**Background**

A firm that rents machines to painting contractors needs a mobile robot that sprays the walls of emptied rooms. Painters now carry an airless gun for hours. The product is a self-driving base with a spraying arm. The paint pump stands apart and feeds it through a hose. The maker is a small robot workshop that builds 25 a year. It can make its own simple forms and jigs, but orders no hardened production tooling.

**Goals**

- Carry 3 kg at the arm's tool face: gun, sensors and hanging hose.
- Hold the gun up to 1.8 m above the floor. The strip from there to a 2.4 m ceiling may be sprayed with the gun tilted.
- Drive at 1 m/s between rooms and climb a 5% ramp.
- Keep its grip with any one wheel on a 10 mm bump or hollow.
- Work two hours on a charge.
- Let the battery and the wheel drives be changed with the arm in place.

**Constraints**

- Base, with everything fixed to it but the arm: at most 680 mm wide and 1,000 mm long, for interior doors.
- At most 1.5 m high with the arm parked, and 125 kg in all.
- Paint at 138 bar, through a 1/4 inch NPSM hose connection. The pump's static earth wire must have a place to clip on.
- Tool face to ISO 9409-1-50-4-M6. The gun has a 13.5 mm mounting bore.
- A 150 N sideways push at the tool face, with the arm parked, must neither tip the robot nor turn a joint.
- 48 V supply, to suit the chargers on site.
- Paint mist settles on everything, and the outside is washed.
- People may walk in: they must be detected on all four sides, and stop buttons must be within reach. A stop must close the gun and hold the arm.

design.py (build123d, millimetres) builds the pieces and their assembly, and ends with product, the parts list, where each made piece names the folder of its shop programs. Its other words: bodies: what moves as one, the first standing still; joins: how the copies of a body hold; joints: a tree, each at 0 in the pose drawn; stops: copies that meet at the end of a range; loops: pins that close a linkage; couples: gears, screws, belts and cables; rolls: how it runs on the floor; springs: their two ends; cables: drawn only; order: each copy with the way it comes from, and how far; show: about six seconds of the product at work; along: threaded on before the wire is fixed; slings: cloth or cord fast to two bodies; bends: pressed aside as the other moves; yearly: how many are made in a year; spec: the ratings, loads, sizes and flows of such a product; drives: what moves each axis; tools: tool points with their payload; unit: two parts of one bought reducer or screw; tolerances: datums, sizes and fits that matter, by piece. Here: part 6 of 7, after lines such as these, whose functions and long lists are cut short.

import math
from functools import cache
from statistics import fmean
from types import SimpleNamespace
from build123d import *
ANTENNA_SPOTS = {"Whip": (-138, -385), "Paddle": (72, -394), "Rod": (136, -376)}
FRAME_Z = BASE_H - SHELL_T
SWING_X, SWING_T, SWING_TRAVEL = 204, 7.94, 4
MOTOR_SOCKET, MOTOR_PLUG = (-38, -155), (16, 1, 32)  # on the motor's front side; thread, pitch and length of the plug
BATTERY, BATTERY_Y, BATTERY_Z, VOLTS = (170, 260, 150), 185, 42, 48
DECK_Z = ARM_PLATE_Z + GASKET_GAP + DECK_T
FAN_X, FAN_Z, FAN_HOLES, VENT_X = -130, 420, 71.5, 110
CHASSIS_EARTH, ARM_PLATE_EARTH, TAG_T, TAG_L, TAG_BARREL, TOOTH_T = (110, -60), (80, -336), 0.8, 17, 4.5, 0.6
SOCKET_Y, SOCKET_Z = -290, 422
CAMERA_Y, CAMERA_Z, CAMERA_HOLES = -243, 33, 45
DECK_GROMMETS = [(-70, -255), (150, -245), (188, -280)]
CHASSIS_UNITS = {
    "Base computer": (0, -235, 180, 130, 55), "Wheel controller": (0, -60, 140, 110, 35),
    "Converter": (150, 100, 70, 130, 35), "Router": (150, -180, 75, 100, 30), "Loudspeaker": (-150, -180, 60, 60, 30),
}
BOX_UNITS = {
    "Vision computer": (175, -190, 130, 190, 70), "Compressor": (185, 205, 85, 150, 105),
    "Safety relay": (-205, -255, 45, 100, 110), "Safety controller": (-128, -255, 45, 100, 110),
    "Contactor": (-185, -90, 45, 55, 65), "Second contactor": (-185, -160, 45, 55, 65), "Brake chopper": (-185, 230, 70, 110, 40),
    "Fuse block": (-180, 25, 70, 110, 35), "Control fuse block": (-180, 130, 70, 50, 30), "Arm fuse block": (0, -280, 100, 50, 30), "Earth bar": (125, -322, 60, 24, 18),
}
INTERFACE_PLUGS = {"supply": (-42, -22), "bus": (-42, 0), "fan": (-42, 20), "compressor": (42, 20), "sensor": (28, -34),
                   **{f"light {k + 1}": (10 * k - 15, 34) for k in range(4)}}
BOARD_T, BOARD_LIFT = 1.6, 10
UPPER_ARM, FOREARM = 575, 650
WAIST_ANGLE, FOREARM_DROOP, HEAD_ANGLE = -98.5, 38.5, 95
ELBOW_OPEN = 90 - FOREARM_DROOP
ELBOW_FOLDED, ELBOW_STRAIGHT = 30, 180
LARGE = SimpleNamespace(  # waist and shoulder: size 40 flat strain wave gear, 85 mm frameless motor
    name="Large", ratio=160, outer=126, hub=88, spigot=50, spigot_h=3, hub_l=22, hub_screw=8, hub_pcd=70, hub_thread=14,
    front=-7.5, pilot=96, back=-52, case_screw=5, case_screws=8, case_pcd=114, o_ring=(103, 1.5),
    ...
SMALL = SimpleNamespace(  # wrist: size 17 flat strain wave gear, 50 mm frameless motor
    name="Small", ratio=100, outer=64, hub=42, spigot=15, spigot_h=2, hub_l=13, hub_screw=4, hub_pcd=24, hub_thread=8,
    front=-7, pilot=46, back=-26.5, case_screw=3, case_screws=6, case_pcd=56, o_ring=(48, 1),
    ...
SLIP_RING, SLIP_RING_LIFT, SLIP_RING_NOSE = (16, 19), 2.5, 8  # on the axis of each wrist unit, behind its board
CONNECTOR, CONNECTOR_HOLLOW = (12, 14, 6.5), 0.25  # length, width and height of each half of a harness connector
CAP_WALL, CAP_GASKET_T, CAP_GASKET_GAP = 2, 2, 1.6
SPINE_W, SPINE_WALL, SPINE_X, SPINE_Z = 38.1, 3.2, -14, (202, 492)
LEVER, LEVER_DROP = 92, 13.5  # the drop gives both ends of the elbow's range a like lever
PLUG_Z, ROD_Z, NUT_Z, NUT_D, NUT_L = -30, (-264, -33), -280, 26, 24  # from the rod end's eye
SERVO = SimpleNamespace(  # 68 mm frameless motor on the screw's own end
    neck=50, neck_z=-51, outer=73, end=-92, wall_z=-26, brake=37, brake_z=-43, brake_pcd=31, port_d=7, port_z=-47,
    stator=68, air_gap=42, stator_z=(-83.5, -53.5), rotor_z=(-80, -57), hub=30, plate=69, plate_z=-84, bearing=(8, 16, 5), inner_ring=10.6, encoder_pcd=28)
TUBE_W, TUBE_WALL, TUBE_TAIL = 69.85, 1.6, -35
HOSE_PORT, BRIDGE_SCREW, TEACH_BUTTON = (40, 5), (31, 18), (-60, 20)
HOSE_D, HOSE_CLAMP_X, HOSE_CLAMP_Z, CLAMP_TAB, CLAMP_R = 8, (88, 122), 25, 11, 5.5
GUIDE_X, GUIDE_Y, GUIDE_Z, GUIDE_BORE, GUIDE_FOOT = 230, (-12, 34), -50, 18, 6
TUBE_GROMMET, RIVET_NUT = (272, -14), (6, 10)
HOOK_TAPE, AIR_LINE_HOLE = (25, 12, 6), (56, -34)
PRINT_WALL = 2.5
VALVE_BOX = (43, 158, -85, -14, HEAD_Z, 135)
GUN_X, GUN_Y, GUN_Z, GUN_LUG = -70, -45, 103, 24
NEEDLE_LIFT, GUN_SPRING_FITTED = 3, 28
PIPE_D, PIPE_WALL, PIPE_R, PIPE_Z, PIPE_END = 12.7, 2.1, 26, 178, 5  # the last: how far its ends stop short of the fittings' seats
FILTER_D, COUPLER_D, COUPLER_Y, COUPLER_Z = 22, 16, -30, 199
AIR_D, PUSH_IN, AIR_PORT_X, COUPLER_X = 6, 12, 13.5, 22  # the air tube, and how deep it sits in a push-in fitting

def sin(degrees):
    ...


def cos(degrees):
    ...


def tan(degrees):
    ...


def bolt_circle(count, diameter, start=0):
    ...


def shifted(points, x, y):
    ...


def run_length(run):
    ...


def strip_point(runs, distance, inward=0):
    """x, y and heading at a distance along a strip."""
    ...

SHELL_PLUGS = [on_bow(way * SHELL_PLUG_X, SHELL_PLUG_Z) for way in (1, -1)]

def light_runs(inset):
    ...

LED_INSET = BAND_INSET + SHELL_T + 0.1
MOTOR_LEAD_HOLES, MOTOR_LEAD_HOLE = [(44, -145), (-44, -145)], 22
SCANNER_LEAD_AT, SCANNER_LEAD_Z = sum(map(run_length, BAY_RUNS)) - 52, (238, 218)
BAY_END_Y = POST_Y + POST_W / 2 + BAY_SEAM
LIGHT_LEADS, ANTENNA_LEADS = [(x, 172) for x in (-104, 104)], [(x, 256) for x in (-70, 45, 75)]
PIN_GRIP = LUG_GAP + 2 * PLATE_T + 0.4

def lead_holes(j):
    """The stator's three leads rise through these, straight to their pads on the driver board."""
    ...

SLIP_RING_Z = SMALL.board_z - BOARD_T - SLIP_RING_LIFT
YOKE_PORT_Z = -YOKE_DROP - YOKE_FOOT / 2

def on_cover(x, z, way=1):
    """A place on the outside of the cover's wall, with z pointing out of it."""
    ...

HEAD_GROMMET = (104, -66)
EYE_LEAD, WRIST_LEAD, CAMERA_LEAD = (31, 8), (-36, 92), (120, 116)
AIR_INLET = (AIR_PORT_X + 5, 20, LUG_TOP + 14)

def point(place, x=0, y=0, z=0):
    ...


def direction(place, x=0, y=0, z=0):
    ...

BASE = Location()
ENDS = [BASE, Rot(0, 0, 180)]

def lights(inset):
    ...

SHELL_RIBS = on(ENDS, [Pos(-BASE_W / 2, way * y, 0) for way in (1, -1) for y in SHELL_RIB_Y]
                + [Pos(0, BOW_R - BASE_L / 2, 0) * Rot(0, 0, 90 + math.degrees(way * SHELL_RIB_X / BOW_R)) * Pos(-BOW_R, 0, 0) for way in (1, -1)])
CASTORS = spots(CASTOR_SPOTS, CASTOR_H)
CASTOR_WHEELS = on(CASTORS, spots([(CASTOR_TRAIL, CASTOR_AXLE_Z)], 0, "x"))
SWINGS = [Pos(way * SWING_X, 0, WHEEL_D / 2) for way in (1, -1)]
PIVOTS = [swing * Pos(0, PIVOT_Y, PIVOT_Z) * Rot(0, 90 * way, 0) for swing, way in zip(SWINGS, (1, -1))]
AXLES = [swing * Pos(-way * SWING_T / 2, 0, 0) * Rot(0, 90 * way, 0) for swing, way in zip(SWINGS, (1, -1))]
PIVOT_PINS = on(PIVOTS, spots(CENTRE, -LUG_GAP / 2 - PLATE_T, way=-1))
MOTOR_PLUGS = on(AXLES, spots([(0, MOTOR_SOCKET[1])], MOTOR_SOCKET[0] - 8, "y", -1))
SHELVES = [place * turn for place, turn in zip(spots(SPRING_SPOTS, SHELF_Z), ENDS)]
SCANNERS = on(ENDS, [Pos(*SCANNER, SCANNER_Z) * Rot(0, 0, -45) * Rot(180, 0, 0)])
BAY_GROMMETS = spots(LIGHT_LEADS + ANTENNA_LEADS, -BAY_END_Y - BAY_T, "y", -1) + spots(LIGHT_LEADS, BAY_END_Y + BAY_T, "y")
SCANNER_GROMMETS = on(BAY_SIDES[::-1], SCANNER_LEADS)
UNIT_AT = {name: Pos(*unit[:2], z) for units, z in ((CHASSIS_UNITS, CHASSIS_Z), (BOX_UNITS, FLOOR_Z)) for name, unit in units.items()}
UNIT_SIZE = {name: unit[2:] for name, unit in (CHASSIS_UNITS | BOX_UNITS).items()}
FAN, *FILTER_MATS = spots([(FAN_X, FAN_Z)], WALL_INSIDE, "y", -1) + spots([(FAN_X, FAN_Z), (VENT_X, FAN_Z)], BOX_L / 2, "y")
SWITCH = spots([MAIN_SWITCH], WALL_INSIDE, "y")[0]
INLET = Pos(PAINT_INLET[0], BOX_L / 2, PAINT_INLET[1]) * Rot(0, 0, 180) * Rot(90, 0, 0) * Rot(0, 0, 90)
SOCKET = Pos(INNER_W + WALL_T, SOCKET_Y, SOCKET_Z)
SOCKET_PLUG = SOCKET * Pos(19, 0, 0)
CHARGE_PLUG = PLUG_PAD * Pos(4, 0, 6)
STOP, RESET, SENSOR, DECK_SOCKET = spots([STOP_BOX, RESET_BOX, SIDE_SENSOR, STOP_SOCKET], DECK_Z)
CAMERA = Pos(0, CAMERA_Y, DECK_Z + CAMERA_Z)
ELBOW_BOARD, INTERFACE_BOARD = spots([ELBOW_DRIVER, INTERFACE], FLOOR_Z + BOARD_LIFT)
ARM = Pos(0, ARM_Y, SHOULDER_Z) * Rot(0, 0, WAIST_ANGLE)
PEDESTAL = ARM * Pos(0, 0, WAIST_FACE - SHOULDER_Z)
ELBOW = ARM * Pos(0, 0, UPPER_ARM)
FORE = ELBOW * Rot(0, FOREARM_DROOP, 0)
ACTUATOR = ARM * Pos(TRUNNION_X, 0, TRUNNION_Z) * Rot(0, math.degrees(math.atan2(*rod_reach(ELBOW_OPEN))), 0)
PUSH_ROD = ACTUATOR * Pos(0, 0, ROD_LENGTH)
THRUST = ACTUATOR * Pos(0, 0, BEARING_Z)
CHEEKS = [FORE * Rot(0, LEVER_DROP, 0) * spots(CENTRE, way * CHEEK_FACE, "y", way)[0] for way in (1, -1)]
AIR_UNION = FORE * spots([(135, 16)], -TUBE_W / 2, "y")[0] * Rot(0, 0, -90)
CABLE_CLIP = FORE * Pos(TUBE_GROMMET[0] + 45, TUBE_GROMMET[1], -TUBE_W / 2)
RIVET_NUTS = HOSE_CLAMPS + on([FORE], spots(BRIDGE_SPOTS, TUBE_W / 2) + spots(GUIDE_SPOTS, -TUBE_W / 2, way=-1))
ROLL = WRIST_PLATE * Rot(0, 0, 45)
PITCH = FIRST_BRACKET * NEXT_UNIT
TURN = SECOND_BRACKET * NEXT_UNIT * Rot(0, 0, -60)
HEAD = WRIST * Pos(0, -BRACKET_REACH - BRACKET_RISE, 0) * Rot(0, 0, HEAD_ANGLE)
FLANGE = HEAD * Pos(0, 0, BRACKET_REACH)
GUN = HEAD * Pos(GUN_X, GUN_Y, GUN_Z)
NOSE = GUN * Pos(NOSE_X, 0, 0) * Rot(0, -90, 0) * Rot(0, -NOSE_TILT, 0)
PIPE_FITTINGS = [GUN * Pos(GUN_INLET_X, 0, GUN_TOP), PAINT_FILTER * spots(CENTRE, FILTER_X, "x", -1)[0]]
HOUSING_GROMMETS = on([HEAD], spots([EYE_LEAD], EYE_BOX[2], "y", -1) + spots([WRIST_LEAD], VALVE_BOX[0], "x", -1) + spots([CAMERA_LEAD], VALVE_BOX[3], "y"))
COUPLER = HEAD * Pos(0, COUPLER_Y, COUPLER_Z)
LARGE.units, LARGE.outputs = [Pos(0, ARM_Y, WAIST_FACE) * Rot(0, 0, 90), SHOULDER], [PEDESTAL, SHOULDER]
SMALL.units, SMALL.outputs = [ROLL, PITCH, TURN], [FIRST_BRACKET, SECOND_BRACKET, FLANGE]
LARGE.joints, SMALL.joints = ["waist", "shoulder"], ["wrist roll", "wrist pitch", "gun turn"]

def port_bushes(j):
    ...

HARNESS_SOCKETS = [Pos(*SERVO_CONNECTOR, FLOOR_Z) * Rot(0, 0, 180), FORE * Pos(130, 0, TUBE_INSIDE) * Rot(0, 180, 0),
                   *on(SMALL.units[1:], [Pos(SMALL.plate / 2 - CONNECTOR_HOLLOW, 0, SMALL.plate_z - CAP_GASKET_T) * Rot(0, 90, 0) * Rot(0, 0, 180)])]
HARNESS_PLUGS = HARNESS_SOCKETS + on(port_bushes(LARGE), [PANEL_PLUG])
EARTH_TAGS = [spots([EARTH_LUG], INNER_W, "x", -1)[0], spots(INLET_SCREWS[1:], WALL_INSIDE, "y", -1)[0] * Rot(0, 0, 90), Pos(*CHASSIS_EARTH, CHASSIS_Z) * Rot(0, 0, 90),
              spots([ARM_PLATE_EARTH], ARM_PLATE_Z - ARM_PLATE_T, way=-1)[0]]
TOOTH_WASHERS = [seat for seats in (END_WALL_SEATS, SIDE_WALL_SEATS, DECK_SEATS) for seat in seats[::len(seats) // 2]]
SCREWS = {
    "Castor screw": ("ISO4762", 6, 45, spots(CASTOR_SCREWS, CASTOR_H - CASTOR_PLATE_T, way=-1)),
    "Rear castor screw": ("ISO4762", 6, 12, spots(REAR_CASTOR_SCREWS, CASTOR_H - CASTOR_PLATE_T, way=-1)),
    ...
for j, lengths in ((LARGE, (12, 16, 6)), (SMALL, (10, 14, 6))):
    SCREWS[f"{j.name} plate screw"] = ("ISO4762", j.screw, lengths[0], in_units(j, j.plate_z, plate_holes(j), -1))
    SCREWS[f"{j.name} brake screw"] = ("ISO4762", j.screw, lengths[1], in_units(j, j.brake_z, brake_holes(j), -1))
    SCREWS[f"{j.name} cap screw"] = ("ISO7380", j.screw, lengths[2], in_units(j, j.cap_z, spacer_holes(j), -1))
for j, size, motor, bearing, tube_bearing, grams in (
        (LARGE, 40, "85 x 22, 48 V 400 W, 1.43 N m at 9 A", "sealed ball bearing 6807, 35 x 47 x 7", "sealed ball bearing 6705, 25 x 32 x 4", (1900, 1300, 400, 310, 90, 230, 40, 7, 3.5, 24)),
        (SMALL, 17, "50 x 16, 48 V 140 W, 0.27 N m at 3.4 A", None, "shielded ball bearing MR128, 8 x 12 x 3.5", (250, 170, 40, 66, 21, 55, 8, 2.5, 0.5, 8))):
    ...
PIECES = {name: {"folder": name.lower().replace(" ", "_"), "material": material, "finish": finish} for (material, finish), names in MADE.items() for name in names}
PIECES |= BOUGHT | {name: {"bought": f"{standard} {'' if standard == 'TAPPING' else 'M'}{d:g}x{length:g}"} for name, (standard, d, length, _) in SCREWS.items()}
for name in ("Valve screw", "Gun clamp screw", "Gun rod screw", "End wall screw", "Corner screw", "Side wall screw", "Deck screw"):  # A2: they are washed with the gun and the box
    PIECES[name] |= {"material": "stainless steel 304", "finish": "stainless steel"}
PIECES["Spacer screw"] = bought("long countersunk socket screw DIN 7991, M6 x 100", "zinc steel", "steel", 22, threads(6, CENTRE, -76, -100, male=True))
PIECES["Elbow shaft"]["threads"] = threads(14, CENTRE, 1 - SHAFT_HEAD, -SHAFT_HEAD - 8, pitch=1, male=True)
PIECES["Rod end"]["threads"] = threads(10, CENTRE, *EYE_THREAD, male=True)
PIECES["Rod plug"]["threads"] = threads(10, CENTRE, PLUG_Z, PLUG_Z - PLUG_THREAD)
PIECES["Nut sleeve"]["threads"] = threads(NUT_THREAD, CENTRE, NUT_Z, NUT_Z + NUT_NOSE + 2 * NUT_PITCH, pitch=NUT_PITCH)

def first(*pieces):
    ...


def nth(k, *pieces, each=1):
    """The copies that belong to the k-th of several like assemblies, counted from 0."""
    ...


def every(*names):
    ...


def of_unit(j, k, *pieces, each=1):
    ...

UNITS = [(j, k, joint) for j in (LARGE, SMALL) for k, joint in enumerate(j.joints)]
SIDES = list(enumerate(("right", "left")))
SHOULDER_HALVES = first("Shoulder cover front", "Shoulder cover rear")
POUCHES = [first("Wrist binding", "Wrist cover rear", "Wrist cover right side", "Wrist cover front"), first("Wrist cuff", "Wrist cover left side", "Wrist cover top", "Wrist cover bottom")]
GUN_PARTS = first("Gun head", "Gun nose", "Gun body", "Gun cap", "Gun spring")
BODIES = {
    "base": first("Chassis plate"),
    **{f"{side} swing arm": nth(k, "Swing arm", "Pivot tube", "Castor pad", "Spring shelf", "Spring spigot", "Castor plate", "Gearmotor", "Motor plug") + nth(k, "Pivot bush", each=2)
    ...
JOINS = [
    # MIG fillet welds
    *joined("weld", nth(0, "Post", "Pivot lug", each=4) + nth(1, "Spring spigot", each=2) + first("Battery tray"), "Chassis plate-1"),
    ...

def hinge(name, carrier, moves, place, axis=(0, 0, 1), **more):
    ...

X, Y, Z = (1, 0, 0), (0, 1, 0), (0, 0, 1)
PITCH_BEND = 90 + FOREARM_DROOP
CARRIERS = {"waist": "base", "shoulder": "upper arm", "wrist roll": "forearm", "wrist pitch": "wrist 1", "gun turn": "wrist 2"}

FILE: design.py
JOINTS = [
    *[hinge(f"{side} suspension", "base", f"{side} swing arm", Pos(PIVOTS[k].position), X, range=[-SWING_TRAVEL, SWING_TRAVEL]) for k, side in SIDES],
    *[hinge(f"{side} wheel", f"{side} swing arm", f"{side} wheel", SWINGS[k], X) for k, side in SIDES],
    *[hinge(f"castor {k + 1} swivel", carrier, f"castor {k + 1} fork", CASTORS[k]) for k, carrier in enumerate(("right swing arm", "left swing arm", "base", "base"))],
    hinge("main switch", "base", "switch knob", SWITCH, range=[0, 90], holds_by=first("Switch knob", "Main switch")),
    *[hinge(f"castor {k + 1} wheel", f"castor {k + 1} fork", f"castor {k + 1} wheel", CASTOR_WHEELS[k]) for k in range(4)],
    hinge("waist", "base", "turret", PEDESTAL, range=[-170 - (WAIST_ANGLE + 90), 170 - (WAIST_ANGLE + 90)]),
    hinge("shoulder", "turret", "upper arm", ARM, Y, range=[-90, 90]),
    hinge("elbow", "upper arm", "forearm", ELBOW, (0, -1, 0), range=[ELBOW_FOLDED - ELBOW_OPEN, ELBOW_STRAIGHT - ELBOW_OPEN]),
    hinge("trunnion", "upper arm", "actuator", ACTUATOR, Y),
    {"name": "elbow stroke", "type": "slide", "on": "actuator", "moves": "push rod", "at": point(PUSH_ROD, z=NUT_Z), "axis": direction(ACTUATOR, *Z)},
    hinge("elbow screw", "actuator", "elbow screw", THRUST),
    hinge("wrist roll", "forearm", "wrist 1", ROLL, range=[-170, 170]),
    hinge("wrist pitch", "wrist 1", "wrist 2", PITCH, range=[-135 - PITCH_BEND, 135 - PITCH_BEND]),
    hinge("gun turn", "wrist 2", "head", TURN, range=[-195, 20], after={"wrist pitch": -50}),  # with the wrist bent back as it stands, the controller keeps it between -130 and 15
    *[hinge(f"{joint} rotor", CARRIERS[joint], f"{joint} rotor", j.units[k] * Pos(0, 0, j.rotor_z[0])) for j, k, joint in UNITS],
    {"name": "trigger", "type": "slide", "on": "head", "moves": "needle", "at": point(GUN), "axis": direction(GUN, *X), "range": [0, NEEDLE_LIFT]},
]

# Wheels 0.64 N m x 15 x 0.9. Waist and shoulder 1.43 N m x 160 x 0.7 at 9 A, and the gear's limit at 25 A. Wrist: the gear's two limits, at 2.9 and 6.6 A.
# Elbow 1.1 N m on a 2 mm lead at 0.9 gives 3100 N, and 14 A gives 4400 N. Its torques are those with the arm straight, where the lever
# is shortest at 23 mm; its speed is that on the longest lever, 92 mm. Trigger: 6 bar on a 40 mm piston, less the spring.
DRIVES = [
    *[{"joint": f"{side} wheel", "by": nth(k, "Gearmotor", "Gearmotor shaft"), "rated": 8.6, "peak": 26, "speed": 1150, "brake": True} for k, side in SIDES],
    *[{"joint": joint, "by": of_unit(j, k, "stator", "rotor"), "brake": True, **({"rated": 160, "peak": 450, "speed": 90} if j is LARGE else {"rated": 16, "peak": 37, "speed": 290})}
      for j, k, joint in UNITS],
    {"joint": "elbow", "by": first("Servo stator", "Servo rotor"), "rated": 71, "peak": 100, "speed": 72, "brake": True},
    {"joint": "trigger", "by": first("Gun body", "Gun needle"), "rated": 300, "peak": 500, "speed": 100},
]


# ======== Order of assembly

def put(copies, place=BASE, way=Z, travel=150, **more):
    return {"put": copies, "from": direction(place, *way), "travel": travel, **more}


def back(way):
    return [-v for v in way]


def each_of(copies, place=BASE, way=Z, travel=150):
    return [put([copy], place, way, travel) for copy in copies]


def group(name, steps, place=BASE, way=Z, travel=300):
    return [{"group": name, "steps": steps}, put([f"@{name}"], place, way, travel)]


def fasten(name, k=0, of=1, clear=5):
    """Drives the screws of that name, or the k-th share of them, each along its own axis."""
    _, _, length, places = SCREWS[name]
    count, by_way = len(places) // of, {}
    for n in range(k * count, (k + 1) * count):
        by_way.setdefault(tuple(direction(places[n], *Z)), []).append(f"{name}-{n + 1}")
    return [{"put": copies, "from": list(way), "travel": length + clear} for way, copies in by_way.items()]


def plug_in(k):
    return put(nth(k, "Harness plug"), HARNESS_PLUGS[k], X, 20)


def earth(k):
    return [put(nth(k, "Earth tag"), EARTH_TAGS[k], travel=15), *(fasten("Earth screw", k - 2, 2) if k > 1 else [])]


def tooth_washers(k):
    return [put(nth(n, "Tooth washer"), TOOTH_WASHERS[n], travel=15) for n in (2 * k, 2 * k + 1)]

def unit_steps(j, k, *before_cap):
    """A unit is built and closed on the bench. While the wave generator and the brake's hub are pressed on, a drift backs the shaft's other end."""
    def front(*pieces):
        return put(of_unit(j, k, *pieces), j.units[k])

    def rear(*pieces, each=1):
        return put(of_unit(j, k, *pieces, each=each), j.units[k], back(Z))

    def screwed(what):
        return fasten(f"{j.name} {what} screw", k, len(j.units))

    def bearing(n, way):
        return put(of_unit(j, 2 * k + n, "inner ring", "outer ring"), j.units[k], way)

    rotor = [{"put": of_unit(j, k, "rotor shaft")}, rear("rotor"), bearing(0, Z), bearing(1, back(Z)), front("tube seal"), rear("tube inner ring", "tube outer ring")]
    board = [{"put": of_unit(j, k, "driver board")}, put(of_unit(j, k, "read head", each=2), j.units[k], travel=20)]
    slip_ring = [put(nth(k, "Slip ring", "Slip ring rotor"), j.units[k], back(Z))] if j is SMALL else []
    dowelled = [{"put": of_unit(j, k, "gear case", "gear output")}, put(nth(2 * k, "Yoke dowel", each=2), j.units[k], travel=30)]
    gear = group(f"{j.joints[k]} gear", dowelled, j.units[k]) if j is LARGE else [front("gear case", "gear output")]
    return [
        {"put": of_unit(j, k, "housing")}, rear("shaft seal"), rear("stator"), *group(f"{j.joints[k]} rotor", rotor, j.units[k], back(Z)),
        rear("wave spring"), rear("bearing plate"), *screwed("plate"), front("wave generator"), rear("brake", "brake disc"), *screwed("brake"), rear("motor encoder"),
        front("O-ring"), *gear, front("cable tube"), rear("output encoder"),
        rear("board spacer", each=3), *group(f"{j.joints[k]} board", board, j.units[k], back(Z)), rear("cap spacer", each=3), *slip_ring, *before_cap, rear("cap gasket"), rear("cap"), *screwed("cap"),
        put(of_unit(j, k, j.inlet), port_bushes(j)[k], travel=20),
    ]


def swing_steps(k):
    return [
        {"put": nth(k, "Swing arm")}, put(nth(k, "Pivot tube"), PIVOTS[k]), put(nth(k, "Castor pad"), way=Y),
        put(nth(k, "Spring shelf"), SHELVES[k], back(X)), put(nth(k, "Spring spigot")),
        put(nth(2 * k, "Pivot bush"), PIVOTS[k]), put(nth(2 * k + 1, "Pivot bush"), PIVOTS[k], back(Z)),
        put(nth(k, "Gearmotor", "Gearmotor shaft"), AXLES[k], back(Z)), *fasten("Gearmotor screw", k, 2),
        put(nth(k, "Wheel hub", "Tyre"), AXLES[k]), put(nth(k, "Wheel washer"), AXLES[k]), *fasten("Wheel screw", k, 2),
        put(nth(k, "Castor plate", "Castor fork", "Castor wheel"), way=back(Z)), *fasten("Rear castor screw", k, 2), put(nth(k, "Suspension spring")),
    ]


def band_steps(k):
    return [{"put": nth(k, "Band")},
            *[step for n, way in enumerate(((-1, -1, 0), (1, -1, 0)))
              for step in (put(nth(2 * k + n, "Diffuser"), ENDS[k], way, 60), put(nth(2 * k + n, "LED strip"), ENDS[k], back(way), 60))]]


CHASSIS_STEPS = [
    {"put": first("Chassis plate")}, put(first("Battery tray"), way=back(Z)), put(nth(0, "Pivot lug", each=4), way=back(Z)), put(nth(1, "Spring spigot", each=2), way=back(Z)),
    put(nth(0, "Post", each=4)), put(first("Top frame")), put(nth(0, "Box boss", each=4)),
    *[{"put": first(name), "path": [[0, 0, 15], [math.copysign(450, unit[0]), 0, 0]]} for name, unit in sorted(CHASSIS_UNITS.items(), key=lambda item: abs(item[1][0]))],
    *fasten("Chassis unit screw"), *earth(2), put(nth(0, "Chassis grommet", each=2), travel=30), put(["Bay side-1"], way=X, travel=200), put(["Bay side-2"], way=back(X), travel=200),
    put(nth(0, "Castor riser", each=2), way=back(Z)), *[put(nth(k, "Castor plate", "Castor fork", "Castor wheel"), way=back(Z)) for k in (2, 3)], *fasten("Castor screw"), *[put(nth(k, "Castor nut", each=4), travel=15) for k in range(2)],
    put(first("Battery"), travel=300), put(first("Battery strap")), *fasten("Strap screw"), put(first("Bay front"), way=back(Y)), put(first("Bay rear"), way=Y),
    *[put(nth(k, name), place, travel=15) for name, places in (("Bay grommet", BAY_GROMMETS), ("Scanner grommet", SCANNER_GROMMETS)) for k, place in enumerate(places)],
    *group("lower shell", [{"put": first("Lower panel")}, put(first("Skirt"), way=back(Z)), put(nth(0, "Label tape", each=2), way=back(Y)), put(first("Label plate"), way=back(Y))]), *fasten("Ledge screw"),
    *[step for k in range(2) for step in (put(nth(k, "Scanner spacer", each=2), way=back(Z), travel=15), put(nth(k, "Scanner"), ENDS[k], (-1, -1, 0)), *fasten("Scanner screw", k, 2))],
    *[step for k in range(2) for step in group(f"band {k + 1}", band_steps(k))],
    *group("top shell", [{"put": first("Upper shell")}, put(nth(0, "Shell rib", each=len(SHELL_RIBS)) + nth(0, "Antenna socket", each=3), way=back(Z)), put(nth(0, "Antenna nut", each=3)),
                         *each_of(nth(0, "Upper band", each=2), way=back(Z)), *[put(nth(k, "Shell plug"), place, travel=30) for k, place in enumerate(SHELL_PLUGS)],
                         put(first("Plug pad"), way=X), put(first("Charge plug"), way=X)]), *fasten("Shell screw"),
    # The drives go in last and from below, as they come out for service; a jack under the shelf compresses the spring until the pin enters
    *[step for k, side in SIDES for step in (*group(f"{side} drive", swing_steps(k), way=back(Z)), put(nth(k, "Pivot pin"), PIVOT_PINS[k], travel=PIN_GRIP + 6),
                                             put(nth(k, "E-clip"), PIVOT_PINS[k], back(Y), 30), put(nth(k, "Motor plug"), MOTOR_PLUGS[k], travel=30))],
]
BOX_STEPS = [
    *group("box frame", [{"put": first("Box floor")}, put(nth(0, "Pillar", each=8)), *fasten("Pillar foot screw"), put(first(*BOX_UNITS), travel=200), *fasten("Box unit screw"),
                         put(nth(0, "Floor spacer", each=7)), put(["Large driver board-3", "Interface board-1", "Harness socket-1"]), *fasten("Board screw"), plug_in(0)]), *fasten("Box screw"),
    *group("waist", [*unit_steps(LARGE, 0), put(first("Waist grommet"), way=back(Z)), put(first("Arm plate")), *fasten("Waist case screw"), *earth(3)]), *fasten("Pillar top screw"), plug_in(4),
    put(first("Left wall"), way=back(X)),
    *group("right wall", [{"put": first("Right wall")}, put(first("Wall socket", "Earth lug"), way=X), *earth(0), *fasten("Socket screw"), put(first("Socket plug"), way=back(Z))], way=X),
    *tooth_washers(1), *fasten("Side wall screw"),
    put(first("Front wall"), travel=300),
    *group("rear wall", [{"put": first("Rear wall")}, put(first("Fan"), way=back(Y)), *fasten("Fan screw"), put(first("Main switch", "Switch knob"), way=back(Y)), *fasten("Switch screw"),
                         put(first("Paint inlet") + nth(0, "Filter mat", each=2), way=Y), *earth(1), *fasten("Inlet screw")], way=Y), *tooth_washers(0), *fasten("End wall screw"), *fasten("Corner screw"),
    put(first("Deck gasket")),
    *group("deck", [{"put": first("Deck")}, put(first("Stop base", "Stop lid", "Stop button", "Gland")), put(first("Reset base", "Reset box", "Reset button", "Restart button")),
                    put(first("Side sensor", "Deck socket", "Hose fender", "Camera bracket", "Reset grommet") + nth(0, "Deck grommet", each=2)),
                    *fasten("Under-deck screw"), *fasten("Bracket screw"), *fasten("Fender screw"),
                    put(first("Deck camera", "Camera glass"), way=back(Y)), *fasten("Deck camera screw")]), put(first("Deck lid")), *tooth_washers(2), *fasten("Deck screw"),
    put(first("Rod antenna", "Whip antenna", "Paddle antenna"), travel=250),
]
ACTUATOR_STEPS = [
    {"put": first("Ball screw", "Ball nut")}, put(first("Tip bush"), ACTUATOR), put(first("Thrust inner ring", "Thrust outer ring"), ACTUATOR, back(Z)),
    *each_of(first("Screw locknut", "Trunnion block", "Servo housing"), ACTUATOR, back(Z)),
    *group("push rod", [{"put": first("Push tube")}, put(first("Nut sleeve"), ACTUATOR, back(Z)), put(first("Rod plug"), ACTUATOR)], ACTUATOR),
    *group("barrel", [{"put": first("Bearing retainer")}, *each_of(first("Barrel", "Rod guide", "Rod bush", "Rod wiper"), ACTUATOR)], ACTUATOR, travel=350), *fasten("Servo screw"),
    put(first("Servo brake", "Servo brake disc"), ACTUATOR, back(Z)), *fasten("Servo brake screw"), put(first("Servo stator"), ACTUATOR, back(Z)),
    *group("servo rotor", [{"put": first("Rotor hub")}, put(first("Servo rotor"), ACTUATOR, back(Z))], ACTUATOR, back(Z)), *fasten("Rotor hub screw", clear=25),
    *group("servo end", [{"put": first("Servo end plate")}, put(first("Servo inner ring", "Servo outer ring"), ACTUATOR)], ACTUATOR, back(Z)), *fasten("End plate screw"),
    *each_of(first("Encoder magnet", "Servo encoder"), ACTUATOR, back(Z)), *fasten("Servo encoder screw"),
    put(["Trunnion bush-1"], ARM, Y), put(["Trunnion bush-2"], ARM, back(Y)), put(first("Rod locknut"), ACTUATOR),
    *group("rod end", [{"put": first("Rod end")}, put(["Eye bush-1"], ARM, Y), put(["Eye bush-2"], ARM, back(Y))], ACTUATOR),
]
UPPER_ARM_STEPS = [
    *unit_steps(LARGE, 1, put(first("Left arm side"), ARM, back(Y)), *fasten("Shoulder rear screw")), plug_in(5), put(first("Blanking plug"), ARM, back(Y)),
    *group("spine", [{"put": first("Spine")}, put(nth(0, "Arm spacer", each=3), ARM, Y), put(nth(1, "Arm spacer", each=3), ARM, back(Y)), put(nth(0, "Buffer", each=2), ARM, X)], ARM, Y),
    put(first("Right arm side"), ARM, Y), *fasten("Shoulder case screw"), *fasten("Spacer screw"), put(nth(0, "Spine nut", each=6)[2:], ARM, back(Y), 30),
    *group("actuator", ACTUATOR_STEPS, ARM, X), put(["Trunnion pin-1"], ARM, Y), put(["Trunnion pin-2"], ARM, back(Y)),
    put(["Gusset-1"], ARM, Y), put(["Gusset-2"], ARM, back(Y)), *fasten("Gusset screw"), *fasten("Gusset spacer screw"), put(nth(0, "Spine nut", each=2), ARM, back(Y), 30),
]
FOREARM_STEPS = [
    {"put": first("Forearm tube")}, put(nth(1, "Harness socket"), HARNESS_SOCKETS[1]), plug_in(1),
    *group("left cheek", [{"put": ["Cheek-2"]}, put(first("Elbow encoder", "Encoder hub"), CHEEKS[1], back(Z)), *fasten("Encoder screw")], FORE, back(X)), put(["Cheek-1"], FORE, back(X), 300),
    *fasten("Cheek screw"), put(nth(0, "Cheek dowel", each=2), ARM, Y, 30), put(nth(1, "Cheek dowel", each=2), ARM, back(Y), 30), *[put(nth(k, "Rivet nut"), place, travel=30) for k, place in enumerate(RIVET_NUTS)],
    put(nth(1, "Elbow inner ring", "Elbow outer ring"), CHEEKS[1]), put(first("Elbow spacer"), CHEEKS[0]), put(nth(0, "Elbow inner ring", "Elbow outer ring"), CHEEKS[0]),
    put(["Elbow shim-1"], ARM, Y), put(["Elbow shim-2"], ARM, back(Y)),
    *group("roll unit", [*unit_steps(SMALL, 0), put(first("Wrist plate"), ROLL), *fasten("Small case screw", 0, 3)], ROLL), *fasten("Wrist plate screw"),
    put(first("Cover bridge"), FORE), *fasten("Bridge screw"), put(nth(0, "Hose clamp", each=2), ARM, Y), *fasten("Hose clamp screw"), put(first("Air union"), ARM, back(Y)),
    put(first("Hose guide", "Tube grommet", "Cable clip"), FORE, back(Z)), *fasten("Hose guide screw"), put(nth(0, "Cover washer", each=2), ARM, Y), put(nth(1, "Cover washer", each=2), ARM, back(Y)),
]
HEAD_STEPS = [
    {"put": first("Head plate")}, put(first("Head grommet"), HEAD, back(Z)), put(first("Gun rail"), HEAD), *fasten("Rail screw"), *fasten("Rail end screw"), {"put": first("Rail wrap"), "in_place": "wound"},
    put(first("Gun rod"), HEAD, Y), *fasten("Gun rod screw"),
    *group("valve housing", [{"put": first("Valve housing")}, put(first("Head module"), HEAD, back(Z)), *fasten("Module screw"), put(first("Saddle"), HEAD), *fasten("Saddle screw")], HEAD),
    *fasten("Valve housing screw"), put(first("Hanger"), HEAD, back(Z)),
    *group("camera housing", [{"put": first("Camera housing")}, put(nth(0, "Insert", each=2), HEAD), *each_of(first("Camera window", "Head camera"), HEAD, Y), *fasten("Head camera screw"),
                              put(first("Camera lid"), HEAD, Y), *fasten("Camera lid screw")], HEAD, back(Z)), *fasten("Hanger screw"),
    *[put(nth(k, "Housing grommet"), place, travel=15) for k, place in enumerate(HOUSING_GROMMETS)],
]
ARM_STEPS = [
    put(first("Pedestal")), put(first("Waist wiper")), put(nth(1, "Yoke dowel", each=2), travel=30), put(first("Shoulder yoke")), *fasten("Yoke foot screw"),
    *group("upper arm", UPPER_ARM_STEPS, ARM, back(Y)), *fasten("Yoke hub screw"),
    *group("forearm", FOREARM_STEPS, FORE), put(first("Elbow shaft"), ARM, Y), put(first("Elbow locknut"), ARM, back(Y)), put(first("Rod pin"), ARM, Y),
    {"put": every("Rod pin screw"), "path": [[12 * v for v in direction(FORE * Rot(0, LEVER_DROP, 0), *back(Z))], [200 * v for v in direction(FORE, 3, 0, -1)]]},
    *group("forearm cover", [{"put": first("Forearm cover")}, put(first("Teach button"), FORE * on_cover(*TEACH_BUTTON))], FORE), *fasten("Cover screw"), *fasten("Rear cover screw"),
    *[step for k in range(2) for step in (
        put(nth(k, "Wrist bracket"), SMALL.outputs[k]), *fasten("Small hub screw", k, 2),
        *group(f"{SMALL.joints[k + 1]} unit", [*unit_steps(SMALL, k + 1), put(nth(k + 2, "Harness socket"), HARNESS_SOCKETS[k + 2]), plug_in(k + 2)],
               SMALL.units[k + 1], back(Z), 150), *fasten("Small case screw", k + 1, 3))],
    put(first("Tool flange"), HEAD), *fasten("Flange screw"), put(first("Flange dowel"), HEAD),
    put(["Hook tape-1"], ARM, Y), put(["Hook tape-2"], ARM, back(Y)),
    *[{"put": [cloth], "in_place": "tied"} for cloth in first("Shoulder cuff", "Gaiter", "Shoulder cover top") + SHOULDER_HALVES + POUCHES[0] + POUCHES[1]],
    *group("head", HEAD_STEPS, HEAD), *fasten("Head plate screw"),
    # The gun comes assembled, with its piston ring inside
    *group("gun", [{"put": GUN_PARTS + first("Gun needle")}, {"put": first("Piston ring"), "in_place": "opened"},
                   put(first("Guard nut", "Tip guard", "Spray tip"), NOSE)], HEAD, Y, 60), *fasten("Gun clamp screw"), put(first("Air valve"), HEAD), *fasten("Valve screw"),
    put(first("Pipe fitting"), HEAD),
    *group("paint pipe", [{"put": first("Paint pipe")}, *[step for k in range(2) for step in each_of(nth(k, "Pipe nut", "Ferrule"), PIPE_FITTINGS[k], back(Z))]], HEAD),
    put(nth(1, "Pipe fitting"), HEAD, X, 15), put(first("Paint filter"), HEAD, X), put(first("Air coupler", "Coupler sleeve"), HEAD, X), *fasten("Saddle clamp screw"),
]


# ======== Cables and hoses

def cable(d, colour, *legs, bend=3.2):
    """Each leg is a body, a place and corners in that place; the corners are rounded to so many diameters, as far as there is room."""
    given = [(body, Vector(point(place, *corner))) for body, place, *corners_ in legs for corner in corners_]
    way = given[:1] + [b for a, b in zip(given, given[1:]) if a[1] != b[1]]
    runs = [b - a for (_, a), (_, b) in zip(way, way[1:])]
    turns = [0, *[tan(a.get_angle(b) / 2) * bend * d for a, b in zip(runs, runs[1:])], 0]
    room = [min(1, run.length / max(a + b, 1e-9)) for run, a, b in zip(runs, turns, turns[1:])]
    through = [(*way[0], runs[0])]
    for k, (body, corner) in enumerate(way[1:-1]):
        cut = turns[k + 1] * min(room[k:k + 2])
        through += [(body, corner - runs[k].normalized() * cut, runs[k]), (body, corner + runs[k + 1].normalized() * cut, runs[k + 1])]
    through.append((*way[-1], runs[-1]))
    kept = [stop for k, stop in enumerate(through) if k in (0, len(through) - 1) or min((stop[1] - through[n][1]).length for n in (k - 1, -1)) > 1]
    return {"d": d, "finish": f"{colour} rubber", "through": [[body, point(Pos(p)), direction(BASE, *heading)] for body, p, heading in kept]}


def terminal(unit, across=0, behind=0):
    _, width, height = UNIT_SIZE[unit]
    return point(UNIT_AT[unit], across, 7 + behind - width / 2, height - 8)


def above(spot, z):
    return (*spot[:2], z)


def hop(d, colour, a, b, level):
    """From one terminal up to a level, across, and down to another."""
    return cable(d, colour, ("base", BASE, a, above(a, level), above(b, level), b))


def riser(d, colour, low, high, gap, levels):
    """From the chassis through the opening in the box's floor; low and high are the corners below and above."""
    return cable(d, colour, ("base", BASE, *low, above(low[-1], levels[0]), above(gap, levels[0]), above(gap, levels[1]), above(high[0], levels[1]), *high))


def through_bay(x, z, way=-1):
    """Two corners on the line of a grommet in the bay's front, or with a positive way in its rear."""
    return [(x, math.copysign(BAY_END_Y + reach, way), z) for reach in (24, -24)]


def scanner_lead(k):
    """From a scanner's back straight through a grommet into the bay."""
    grommet_ = SCANNER_GROMMETS[k]
    behind = point((SCANNERS[k // 2].inverse() * grommet_))
    return [point(grommet_, z=abs(behind[1]) - 40), point(grommet_, z=-30 if k % 2 else -60)]


def tag_lead(k):
    return [point(EARTH_TAGS[k], TAG_L + reach, 0, TAG_BARREL / 2 + 0.2) for reach in (0, 18)]


def earth_wire(k, across, *way):
    corners_, end = [*tag_lead(k), *way], terminal("Earth bar", across)
    return cable(EARTH_WIRE, EARTH_COLOUR, ("base", BASE, *corners_, above(end, corners_[-1][2]), end))


def interface(plug):
    return point(INTERFACE_BOARD, *INTERFACE_PLUGS[plug], BOARD_T)


def around_unit(r, angle, z=0):
    return r * cos(angle), r * sin(angle), z


def on_elbow_board(r, angle):
    return point(ELBOW_BOARD, *around_unit(r, -angle, BOARD_T))


def by_way_of(d, colour, start, spot, end, level):
    return cable(d, colour, ("base", BASE, start, above(start, level), above(spot, level), above(end, level), end))


def from_deck(d, colour, corners_, end, level):
    return cable(d, colour, ("base", BASE, *corners_, above(corners_[-1], level), above(end, level), end))


def plug_lead(k, reach=0, across=0):
    """On the line of a harness plug's cable; a negative reach is on the line of its socket's leads."""
    return point(HARNESS_PLUGS[k], math.copysign(CONNECTOR[0], reach) + reach, across, CONNECTOR[2] / 2)


def to_servo_socket(colour, pad, lane):
    turn = plug_lead(0, -14, lane)
    return cable(LARGE.core, colour, ("base", BASE, pad, above(pad, 328 + lane), (96, -80, 328 + lane), above(turn, 328 + lane), turn, plug_lead(0, -0.1, lane)))


def bus_socket(j):
    return j.board / 2 - 5, BUS_ANGLE


def unit_leads(j, k, *way):
    """The supply pair, and the CAN pair with the two stop lines, from a unit's socket to its board; the way is given by radius and level."""
    ends = [(j.terminal_r, -j.wire[1] / 2), (j.terminal_r, j.wire[1] / 2), around_unit(*bus_socket(j))]
    return [cable(j.core, colour, (CARRIERS[j.joints[k]], j.units[k], *[(r, lane * j.core, z) for r, z in way], above(end, way[-1][1]), above(end, j.board_z - BOARD_T)))
            for colour, lane, end in zip(("black", "red", "purple"), (-2, -0.9, 0.2), ends)]


def up_the_waist(start, level, lane):
    """Legs through the waist's hollow shaft, out of the yoke's foot, and round the loop behind the shoulder. The six lines lie in a ring, each at the angle of its lane."""
    x, y, _ = around_unit(BUNDLE_R, lane)
    z, loop = YOKE_PORT_Z + x, [((r - x) * cos(angle), side + y, (r - x) * sin(angle)) for r, angle, side in SHOULDER_LOOP]
    return [("base", BASE, *start, above(start[-1], level), above(point(ARM, x, y), level)), ("turret", ARM, (x, y, z), (-54 - y / 4, y, z), loop[0]), ("upper arm", ARM, *loop[1:])]


def up_the_spine(y):
    """Between the spine's bolts, and over the back of the elbow's shaft, so that it slackens as the elbow opens."""
    return [("upper arm", ARM, (-27, 1.4 * y, 96), (-27, 1.4 * y, 140), (SPINE_X, y, SPINE_Z[0] - 10), (SPINE_X, y, SPINE_Z[1] + 10), (-26, y, UPPER_ARM)), ("forearm", FORE, (-18, y, 21), (45, y, 21))]


def to_roll_socket(y):
    """Along the tube's corner, through the port of the roll unit's cap, and round the slip ring to its board's socket."""
    level, r = SMALL.port_z - 2, 15 - 0.7 * y
    turn, end = (around_unit(*SMALL.socket, z) for z in (SMALL.port_z - 6, SMALL.board_z - BOARD_T))
    return "forearm", ROLL, (30, 3 * y, -250), (42, y, -112), (42, y, level), (r, y, level), around_unit(r, 305, level - 2), *[(p[0] - y / 2, p[1] + y / 2, p[2]) for p in (turn, end)]


def to_slip_ring(k):
    """The brushes' lead, from a wrist unit's board."""
    face, angle = SMALL.board_z - BOARD_T, SMALL.terminals[1]
    spot, level = around_unit(SMALL.terminal_r + 1.5, angle), face - 16
    return cable(4, "grey", (CARRIERS[SMALL.joints[k]], SMALL.units[k], above(spot, face), above(spot, level), around_unit(SLIP_RING[0] / 2, angle, level)))


def wrist_link(k):
    """The rotor's lead turns with the cable tube and the next unit; the plug's contacts are pushed into their housing once it is threaded."""
    x, y, z = point(SMALL.outputs[k].inverse(), *plug_lead(k + 2))
    round_the_case = [(0, 0.66 * y, LINK_Z), (0, y, z)] if y else []
    return cable(4, "grey", (f"wrist {k + 1}", SMALL.outputs[k], (0, 0, SLIP_RING_Z), (0, 0, LINK_Z if y else z), *round_the_case, (x, y, z)), bend=3.05)


def wrist_loop(lane, drop, across, up):
    """Out along the forearm's underside, back in a hanging loop, and through the hose guide."""
    x, z, level = GUIDE_X + across, GUIDE_Z + up, -TUBE_W / 2 - 7
    return "forearm", FORE, (WRIST_LOOP_X, lane, level), (WRIST_LOOP_X - 10, drop, -115), (x, across - 50, z), (x, GUIDE_Y[1] + 36 - 1.5 * up, z)


BUS_ANGLE, BUNDLE_R, LINK_Z = 20, 5.7, 11
SHOULDER_LOOP = [(134, 210, -34), (132, 177, -42), (136, 148, -36)]  # radius, angle and side of its corners
EARTH_WIRE, EARTH_COLOUR = 3.5, "#7fb432"
WRIST_LOOP_X = 485
BATTERY_POLES = [(x, BATTERY_Y - y, BATTERY_Z + BATTERY[2] + 16) for x, y in ((8, 80), (-8, 80), (20, 105))]  # plus, minus, charge
SWITCH_POLES = [point(SWITCH, x, -30, -25) for x in (12, -12)]
MODULE_FACE = VALVE_BOX[2] + PRINT_WALL + 16
LED_ENDS = [point(place, *strip_point(light_runs(LED_INSET), sum(map(run_length, light_runs(LED_INSET))) - 10, 2.5)[:2]) for place in lights(LED_INSET)]
AIR_OUTLET = [point(UNIT_AT["Compressor"], 0, 48, z) for z in (105, 145)]
HOSE_COUPLING = [(96, -160, 1140), (126, -20, 975)]

# Battery rail, 48 V 60 A: battery with its protection board, main switch, fuse block behind the left wall; 10 mm2. All returns meet on the block's negative bar. From its fuses:
#   30 A  wheel controller, 4 mm2; each wheel's motor (15 A peak), brake and encoder share one hybrid cable
#   40 A  both contactors in series, then the arm fuse block, 6 mm2
#   10 A  converter for the 24 V rail, 1.5 mm2
#    3 A  the safety relay's contacts, then the stop lines ENABLE and RELEASE, the contactors' coils and the wheel controller's torque-off input
# Arm rail, 48 V 40 A: the brake chopper sits on it behind the contactors, and burns what the motors give back. Four slow fuses, each with a cable of its own:
#   15 A  waist, 15 A shoulder: 1.5 mm2 for 9 A rated and 25 A for two seconds; the boards bear 30 A
#   15 A  elbow board, 1.5 mm2 for 9.7 A and 14 A; one cable takes the servo's three phases and its brake, another its encoder
#   10 A  the three wrist boards and the head module, one after the other through a slip ring in each joint, 1 mm2; each joint takes 2.9 A rated and 6.6 A peak, and its board bears 8 A
#   Each of the four also holds a CAN pair from the vision computer and the two stop lines. Each board drives its motor, releases its brake and carries the read heads of its two encoder rings;
#   the elbow's own encoder and the teach button go to the wrist roll board. The head module switches the air valve.
# 24 V rail, 12.5 A, from the control fuse block, 5 A each: base computer with the loudspeaker, router, vision computer with both cameras at 5 V,
#   interface board with fan, compressor, light strips and side sensor, safety controller with the safety relay and both scanners.
# Stop: each stop station and each scanner has a two-channel input of its own on the safety controller, and so has the charging socket's pilot loop; the restart button re-arms it.
#   The safety relay then takes ENABLE from every gate driver and RELEASE from every brake and from the air valve, whatever the arm rail does, and opens the contactors.
# Charging: the charger meets the blue connector, whose lead goes by the wall socket straight to the battery's fused charge terminal, with the main switch on or off.
# Static earth: the paint pump stands apart and runs on its own pressure switch; its earth wire clips to the lug. Four wires of 2.5 mm2 tie the lug, the paint inlet, the chassis and the arm plate
#   to the earth bar on the box's floor. Walls, deck and lid reach the frame by tooth washers and bare threads, and the gun reaches the inlet by the conductive paint hoses.
CABLES = [
    # Battery rail
    riser(7, "red", BATTERY_POLES[:1], SWITCH_POLES[:1], (104, 105), (240, 424)),
    cable(7, "red", ("base", BASE, SWITCH_POLES[1], above(SWITCH_POLES[1], 474), (90, 320, 474), (-125, 320, 474), above(terminal("Fuse block", -1), 474), terminal("Fuse block", -1))),
    riser(7, "black", BATTERY_POLES[1:2], [terminal("Fuse block", 8)], (-104, 100), (240, 410)),
    riser(9, "black", [terminal("Wheel controller", -58)], [terminal("Fuse block", 25)], (-96, -12), (226, 380)),
    riser(6, "black", [terminal("Converter", -24)], [terminal("Fuse block", 16)], (-108, 22), (240, 400)),
    riser(7, "black", BATTERY_POLES[2:], [point(SOCKET, -60), point(SOCKET)], (60, 20), (270, SOCKET_Z)),
    cable(7, "black", ("base", BASE, point(SOCKET_PLUG, z=-80), point(SOCKET_PLUG, z=-91), point(CHARGE_PLUG, 9, 0, 31), point(CHARGE_PLUG, 9, 0, 20)), bend=4),
    *[cable(8, "orange", ("base", BASE, terminal("Wheel controller", x), above(terminal("Wheel controller", x), 226), (x, y, 226), (x, y, 130)),
            (f"{side} swing arm", MOTOR_PLUGS[k], (0, 0, MOTOR_PLUG[2] + 67), (0, 0, MOTOR_PLUG[2]))) for (k, side), (x, y) in zip(SIDES, MOTOR_LEAD_HOLES)],
    # Arm rail
    hop(5.5, "red", terminal("Fuse block", -10), terminal("Contactor", 13), 392),
    hop(5.5, "red", terminal("Contactor", -13), terminal("Second contactor", -13), 384),
    by_way_of(5.5, "red", terminal("Second contactor", 13), (-88, -190), terminal("Arm fuse block", -42), 384),
    by_way_of(5.5, "black", terminal("Fuse block", -18), (-110, -110), terminal("Arm fuse block", -35), 354),
    cable(7, "black", ("base", BASE, terminal("Brake chopper"), above(terminal("Brake chopper"), 366), (-128, 150, 366), (-128, -92, 366), above(terminal("Arm fuse block", -27), 366), terminal("Arm fuse block", -27))),
    by_way_of(5, "black", terminal("Arm fuse block", 42), (92, -84), on_elbow_board(LARGE.terminal_r, 0), 350),
    by_way_of(3, "purple", terminal("Arm fuse block", 36), (88, -78), on_elbow_board(*bus_socket(LARGE)), 358),
    cable(6, "black", ("base", BASE, terminal("Arm fuse block", 28), above(terminal("Arm fuse block", 28), 370), (70, -70, 370), plug_lead(4, 25), plug_lead(4))),
    hop(6, "purple", terminal("Vision computer", -54), terminal("Arm fuse block", 20), 392),
    *[to_servo_socket("red", on_elbow_board(LARGE.lead_pcd / 2, angle), lane) for angle, lane in ((90, 3.3), (330, 1.1), (210, -3.3))],
    to_servo_socket("white", on_elbow_board(LARGE.brake / 2 - 1.5, LARGE.brake_lead), -1.1),
    # 24 V rail and signals
    riser(6, "black", [terminal("Converter", -12)], [terminal("Control fuse block", 25)], (-100, 42), (256, 350)),
    riser(4, "black", [terminal("Base computer", -20)], [terminal("Control fuse block", 15)], (-110, -50), (240, 390)),
    riser(4, "black", [terminal("Router", 26)], [terminal("Control fuse block", 5)], (-96, -36), (250, 420)),
    by_way_of(5, "black", terminal("Control fuse block", -25), (120, -60), terminal("Vision computer", 54), 436),
    by_way_of(5, "black", terminal("Control fuse block", -15), (-60, 40), interface("supply"), 428),
    hop(4, "black", terminal("Control fuse block", -5), terminal("Safety controller", -13, 4), 444),
    hop(4, "purple", terminal("Base computer", 15), terminal("Wheel controller", 15), 226),
    hop(5, "grey", terminal("Base computer", 60), terminal("Router", -26), 228),
    hop(3, "black", terminal("Base computer", -75), terminal("Loudspeaker"), 222),
    riser(5, "grey", [terminal("Base computer", 30)], [terminal("Vision computer", -10)], (60, -40), (236, 400)),
    *[cable(5, "grey", ("base", BASE, *scanner_lead(2 * k), above(terminal("Base computer", x), SCANNER_LEAD_Z[0]), terminal("Base computer", x))) for k, x in enumerate((-45, 45))],
    *[cable(3, "black", ("base", BASE, above(spot, FRAME_Z - 12), above(spot, z), *through_bay(x, z), above(terminal("Router", 10 * k - 10), z), terminal("Router", 10 * k - 10)))
      for k, (spot, (x, z)) in enumerate(zip(ANTENNA_SPOTS.values(), ANTENNA_LEADS))],
    *[riser(3, "white", [end, *through_bay(math.copysign(LIGHT_LEADS[1][0], end[0]), LIGHT_LEADS[1][1], end[1])], [interface(f"light {k + 1}")], (96 + 6 * k, 22 - 8 * k), (262 + 4 * k, 352 - 4 * k))
      for k, end in enumerate(LED_ENDS)],
    hop(4, "purple", terminal("Vision computer", 5), interface("bus"), 388),
    cable(3, "black", ("base", BASE, point(FAN, 40, 0, 12), point(FAN, 60, 0, 12), (-40, 320, FAN_Z), (110, 320, FAN_Z), above(interface("fan"), 380), interface("fan"))),
    cable(4, "black", ("base", BASE, point(UNIT_AT["Compressor"], 20, -75, 40), point(UNIT_AT["Compressor"], 20, -90, 40), above(interface("compressor"), 345), interface("compressor"))),
    # Stop circuit
    hop(4, "red", terminal("Fuse block", -26), terminal("Safety relay", -15), 426),
    *[hop(4, "yellow", terminal("Safety relay", across), terminal(contactor), level) for contactor, across, level in (("Contactor", -9, 434), ("Second contactor", -3, 422))],
    riser(4, "yellow", [terminal("Wheel controller", -15)], [terminal("Safety relay", 3)], (-84, -80), (246, 428)),
    by_way_of(4, "yellow", terminal("Safety relay", 9), (-120, -330), terminal("Arm fuse block", -19), 430),
    hop(4, "yellow", terminal("Safety relay", 15), terminal("Safety controller", -15), 438),
    *[riser(5, "yellow", scanner_lead(2 * k + 1), [terminal("Safety controller", across)], gap, levels)
      for k, (across, gap, levels) in enumerate(((-9, (-108, -76), (262, 452)), (-3.5, (-84, -40), (282, 460))))],
    from_deck(3, "yellow", [point(SOCKET, 0, -6), point(SOCKET, -20, -6)], terminal("Safety controller", 16), 446),
    cable(9, "#e8a09a", ("base", BASE, point(STOP, 30, 0, 13), point(STOP, 70, 0, 13), point(DECK_SOCKET, -30, 0, 10), point(DECK_SOCKET, -16, 0, 10))),
    from_deck(5, "yellow", [point(DECK_SOCKET, z=-10)], terminal("Safety controller", 1.5), 476),

    *[from_deck(2.8, colour, [point(RESET, 10 * k - 18, 8, 48), point(RESET, 10 * k - 18, 8, 74 - 4 * k), point(RESET, 22, 17, 66 - 4 * k), (*shifted(DECK_GROMMETS[1:2], x, y)[0], DECK_Z + 26)],
                terminal("Safety controller", 6 + 3 * k), 466 - 4 * k) for k, (colour, (x, y)) in enumerate(zip(("black", "#2a55a8", "#8c1c20"), bolt_circle(3, 3.8)))],  # twin leads: two stop channels, restart
    # Static earth
    earth_wire(0, 20, (215, -324, 345)), earth_wire(1, 7, (226, 300, 480), (226, -310, 480)), earth_wire(3, -7),
    riser(EARTH_WIRE, EARTH_COLOUR, tag_lead(2), [terminal("Earth bar", -20)], (72, -62), (232, 420)),
    # On the deck
    from_deck(4, "black", [point(CAMERA, -45, -12), above((DECK_GROMMETS[0][0], CAMERA_Y - 12), DECK_Z + CAMERA_Z)], terminal("Vision computer", -25), 412),
    from_deck(3, "black", [point(SENSOR, -12, -6, 30), above(DECK_GROMMETS[2], DECK_Z + 16)], interface("sensor"), 460),
    # In the joint units: the stator's three leads in their sleeves, the brake's pair, and the leads from the socket
    *[cable(j.core, "red", (CARRIERS[joint], j.units[k], (*spot, j.stator_z[0]), (*spot, j.board_z))) for j, k, joint in UNITS for spot in lead_holes(j)],
    *[cable(j.core, "white", (CARRIERS[joint], j.units[k], *[around_unit(j.brake / 2 - 1.5, j.brake_lead, z) for z in (j.brake_z, j.board_z)])) for j, k, joint in UNITS],
    *[lead for k in range(2) for lead in unit_leads(LARGE, k, (47, LARGE.port_z - 1.6)) + unit_leads(SMALL, k + 1, (35, SMALL.plate_z - CAP_GASKET_T - CONNECTOR[0]), (35, SMALL.port_z))],
    *unit_leads(SMALL, 0, (36, -105), (36, SMALL.port_z + 2)),
    # Up the arm. The loop behind the shoulder holds what leaning forward winds on to the shoulder unit.
    cable(6, "black", *up_the_waist([terminal("Arm fuse block", -10)], 354, 330)[:2], ("upper arm", ARM, (-135, -58, 4), (-135, -60, 52), (-95, -68, 52)), ("upper arm", BASE, plug_lead(5, 20), plug_lead(5))),
    cable(6, "orange", *up_the_waist([plug_lead(0), plug_lead(0, 22)], 346, 90), ("upper arm", ARM, (-66, 0, 100)), ("actuator", ACTUATOR, (-42, 0, SERVO.port_z), (2 - SERVO.neck / 2, 0, SERVO.port_z))),
    cable(4, "green", *up_the_waist([on_elbow_board(*LARGE.socket), above(on_elbow_board(*LARGE.socket), 338), (90, -70, 338), (60, -200, 338)], 338, 30),
          ("actuator", ACTUATOR, (-70, 0, SERVO.end - 4), (-10, 0, SERVO.end - 4))),
    cable(5, "black", *up_the_waist([terminal("Arm fuse block", 8), above(terminal("Arm fuse block", 8), 356), (50, -135, 356)], 356, 150), *up_the_spine(5), ("forearm", BASE, plug_lead(1, 15), plug_lead(1))),
    cable(5, "black", ("forearm", BASE, plug_lead(1, -0.1), plug_lead(1, -20)), ("forearm", ROLL, (10, 0, -250), (36, 0, -120), (36, 0, -105))),
    cable(2.5, "grey", ("forearm", FORE, (17.7, -13, -3.4), (40, -12, -6), (70, -14, 16), (150, -10, 12)), to_roll_socket(-2)),
    cable(2.5, "grey", ("forearm", FORE, point(on_cover(*TEACH_BUTTON), z=-9), (TEACH_BUTTON[0], 14, TEACH_BUTTON[1] + 8), (150, 14, 28)), to_roll_socket(2)),
    *[to_slip_ring(k) for k in range(3)], wrist_link(0), wrist_link(1),
    cable(4, "grey", ("head", FLANGE, (0, 0, SLIP_RING_Z)), ("head", HEAD, (0, 0, WRIST_LEAD[1]), (20, *WRIST_LEAD), (68, *WRIST_LEAD), (75, MODULE_FACE, WRIST_LEAD[1])), bend=3.05),
    cable(3, "black", ("head", HEAD, (66, MODULE_FACE, 124), (66, -45, 124), (26, -45, 124), (8, -45, 152), (GUN_X + 58, -45, 152))),
    cable(4, "#54484a", ("head", HEAD, (90, MODULE_FACE, 118), (90, -48, 118), (HEAD_GROMMET[0] + 3, -48, 92), (*HEAD_GROMMET, 80), (*HEAD_GROMMET, 48), (72, -128, 34), (50, -152, 26),
                         (EYE_LEAD[0], -156, EYE_LEAD[1]), (EYE_LEAD[0], -108, EYE_LEAD[1]), (18.5, -108, EYE_LEAD[1]))),
    # The camera's lead, the air and the paint reach the head by a loop under the forearm, which pays out as the wrist straightens and rolls
    cable(4, "black", *up_the_waist([terminal("Vision computer", -40), above(terminal("Vision computer", -40), 402), (-20, -255, 402), (-30, -235, 334)], 334, 270), *up_the_spine(-5),
          ("forearm", FORE, (100, -20, 22), (*TUBE_GROMMET, 20), (*TUBE_GROMMET, -58)), ("forearm", CABLE_CLIP, (-14, 0, -7)), wrist_loop(TUBE_GROMMET[1], -50, 4.5, 3.5), ("forearm", FORE, (360, 60, 74)),
          ("head", HEAD, (154, 100, 250), (145, 45, 236), (139, 5, 204), (CAMERA_LEAD[0], 30, 150), (CAMERA_LEAD[0], 20, CAMERA_LEAD[1]), (CAMERA_LEAD[0], -40, CAMERA_LEAD[1]), (98, MODULE_FACE, 110)), bend=4),
    # Air, 6 bar. It crosses the elbow at its axis, with a loop to spare.
    cable(AIR_D, "#7db4d2", *up_the_waist([*AIR_OUTLET, (110, 20, 448), (-30, -60, 448)], 324, 210),
          ("upper arm", ARM, (-70, -52, 92), (56, -52, 84), (*AIR_LINE_HOLE, 108), (*AIR_LINE_HOLE, 135), (70, -42, 195), (116, -50, 320), (20, -50, 505)),
          ("forearm", FORE, (-30, -49, -60), (-30, -49, -18), (30, -49, -18)), ("forearm", AIR_UNION, (0, -30, -7), (0, -18, -7))),
    cable(AIR_D, "#4a4a50", ("forearm", AIR_UNION, (0, 18, -7), (0, 28, -7)), ("forearm", FORE, (190, -38.5, 12), (275, -38.2, -42), (330, -28, -42)), wrist_loop(-28, -60, -2, 4.5),
          ("forearm", FORE, (340, 66, 60)), ("head", HEAD, (156, 20, 212), (156, COUPLER_Y, COUPLER_Z), (128, COUPLER_Y, COUPLER_Z)), bend=4.5),
    cable(AIR_D, "#1f4fc0", ("head", COUPLER, (COUPLER_X + PUSH_IN, 0, 0), (8, 0, 0)), ("head", GUN, (AIR_INLET[0] + 26, *AIR_INLET[1:]), AIR_INLET)),
    # Paint, 138 bar: one whip hose from the coupling to the filter, clamped to the forearm's tube. Its male end is threaded through the guide and the cover.
    cable(HOSE_D, "#56639e", ("upper arm", BASE, HOSE_COUPLING[0]),
          ("forearm", FORE, (22, 88, -4), *[(x, TUBE_W / 2 + CLAMP_R, HOSE_CLAMP_Z - CLAMP_TAB) for x in (48, 180)], (268, 39, -46), (330, 14, -42)), wrist_loop(12, -40, 0, -3.5),
          ("forearm", FORE, (322, 75, 33)), ("head", HEAD, (165, 92, 201), (162, GUN_Y, PIPE_Z), (120, GUN_Y, PIPE_Z)), bend=4),
    cable(11, "#b9bac4", ("upper arm", BASE, *HOSE_COUPLING)),  # the two hoses' swaged ends and spring guards
    # The loop behind the box pays out as the arm reaches forward
    cable(9, "#2c3f94", ("upper arm", BASE, HOSE_COUPLING[1]),
          ("base", BASE, (210, 260, 680), (266, 392, 566), (258, 430, 450), (240, 425, 322), (10, 400, 322), point(INLET, 0, -195, 22), point(INLET, 0, -34, 22)), bend=6),
]


def pose(roll, waist, shoulder, elbow, turn, tilt=0):
    """The wrist's pitch keeps the head level."""
    return {"roll": roll, "waist": waist, "shoulder": shoulder, "elbow": elbow, "wrist roll": tilt, "wrist pitch": shoulder - elbow, "gun turn": turn}


product = {
    "name": "Mobile spray-painting robot",
    "yearly": 25,
    "pieces": PIECES,
    "bodies": BODIES,
    "joins": JOINS,
    "tolerances": {"together": [["Forearm tube", "Cheek"]]},  # the reamer goes through both before the dowels go in
    "joints": JOINTS,
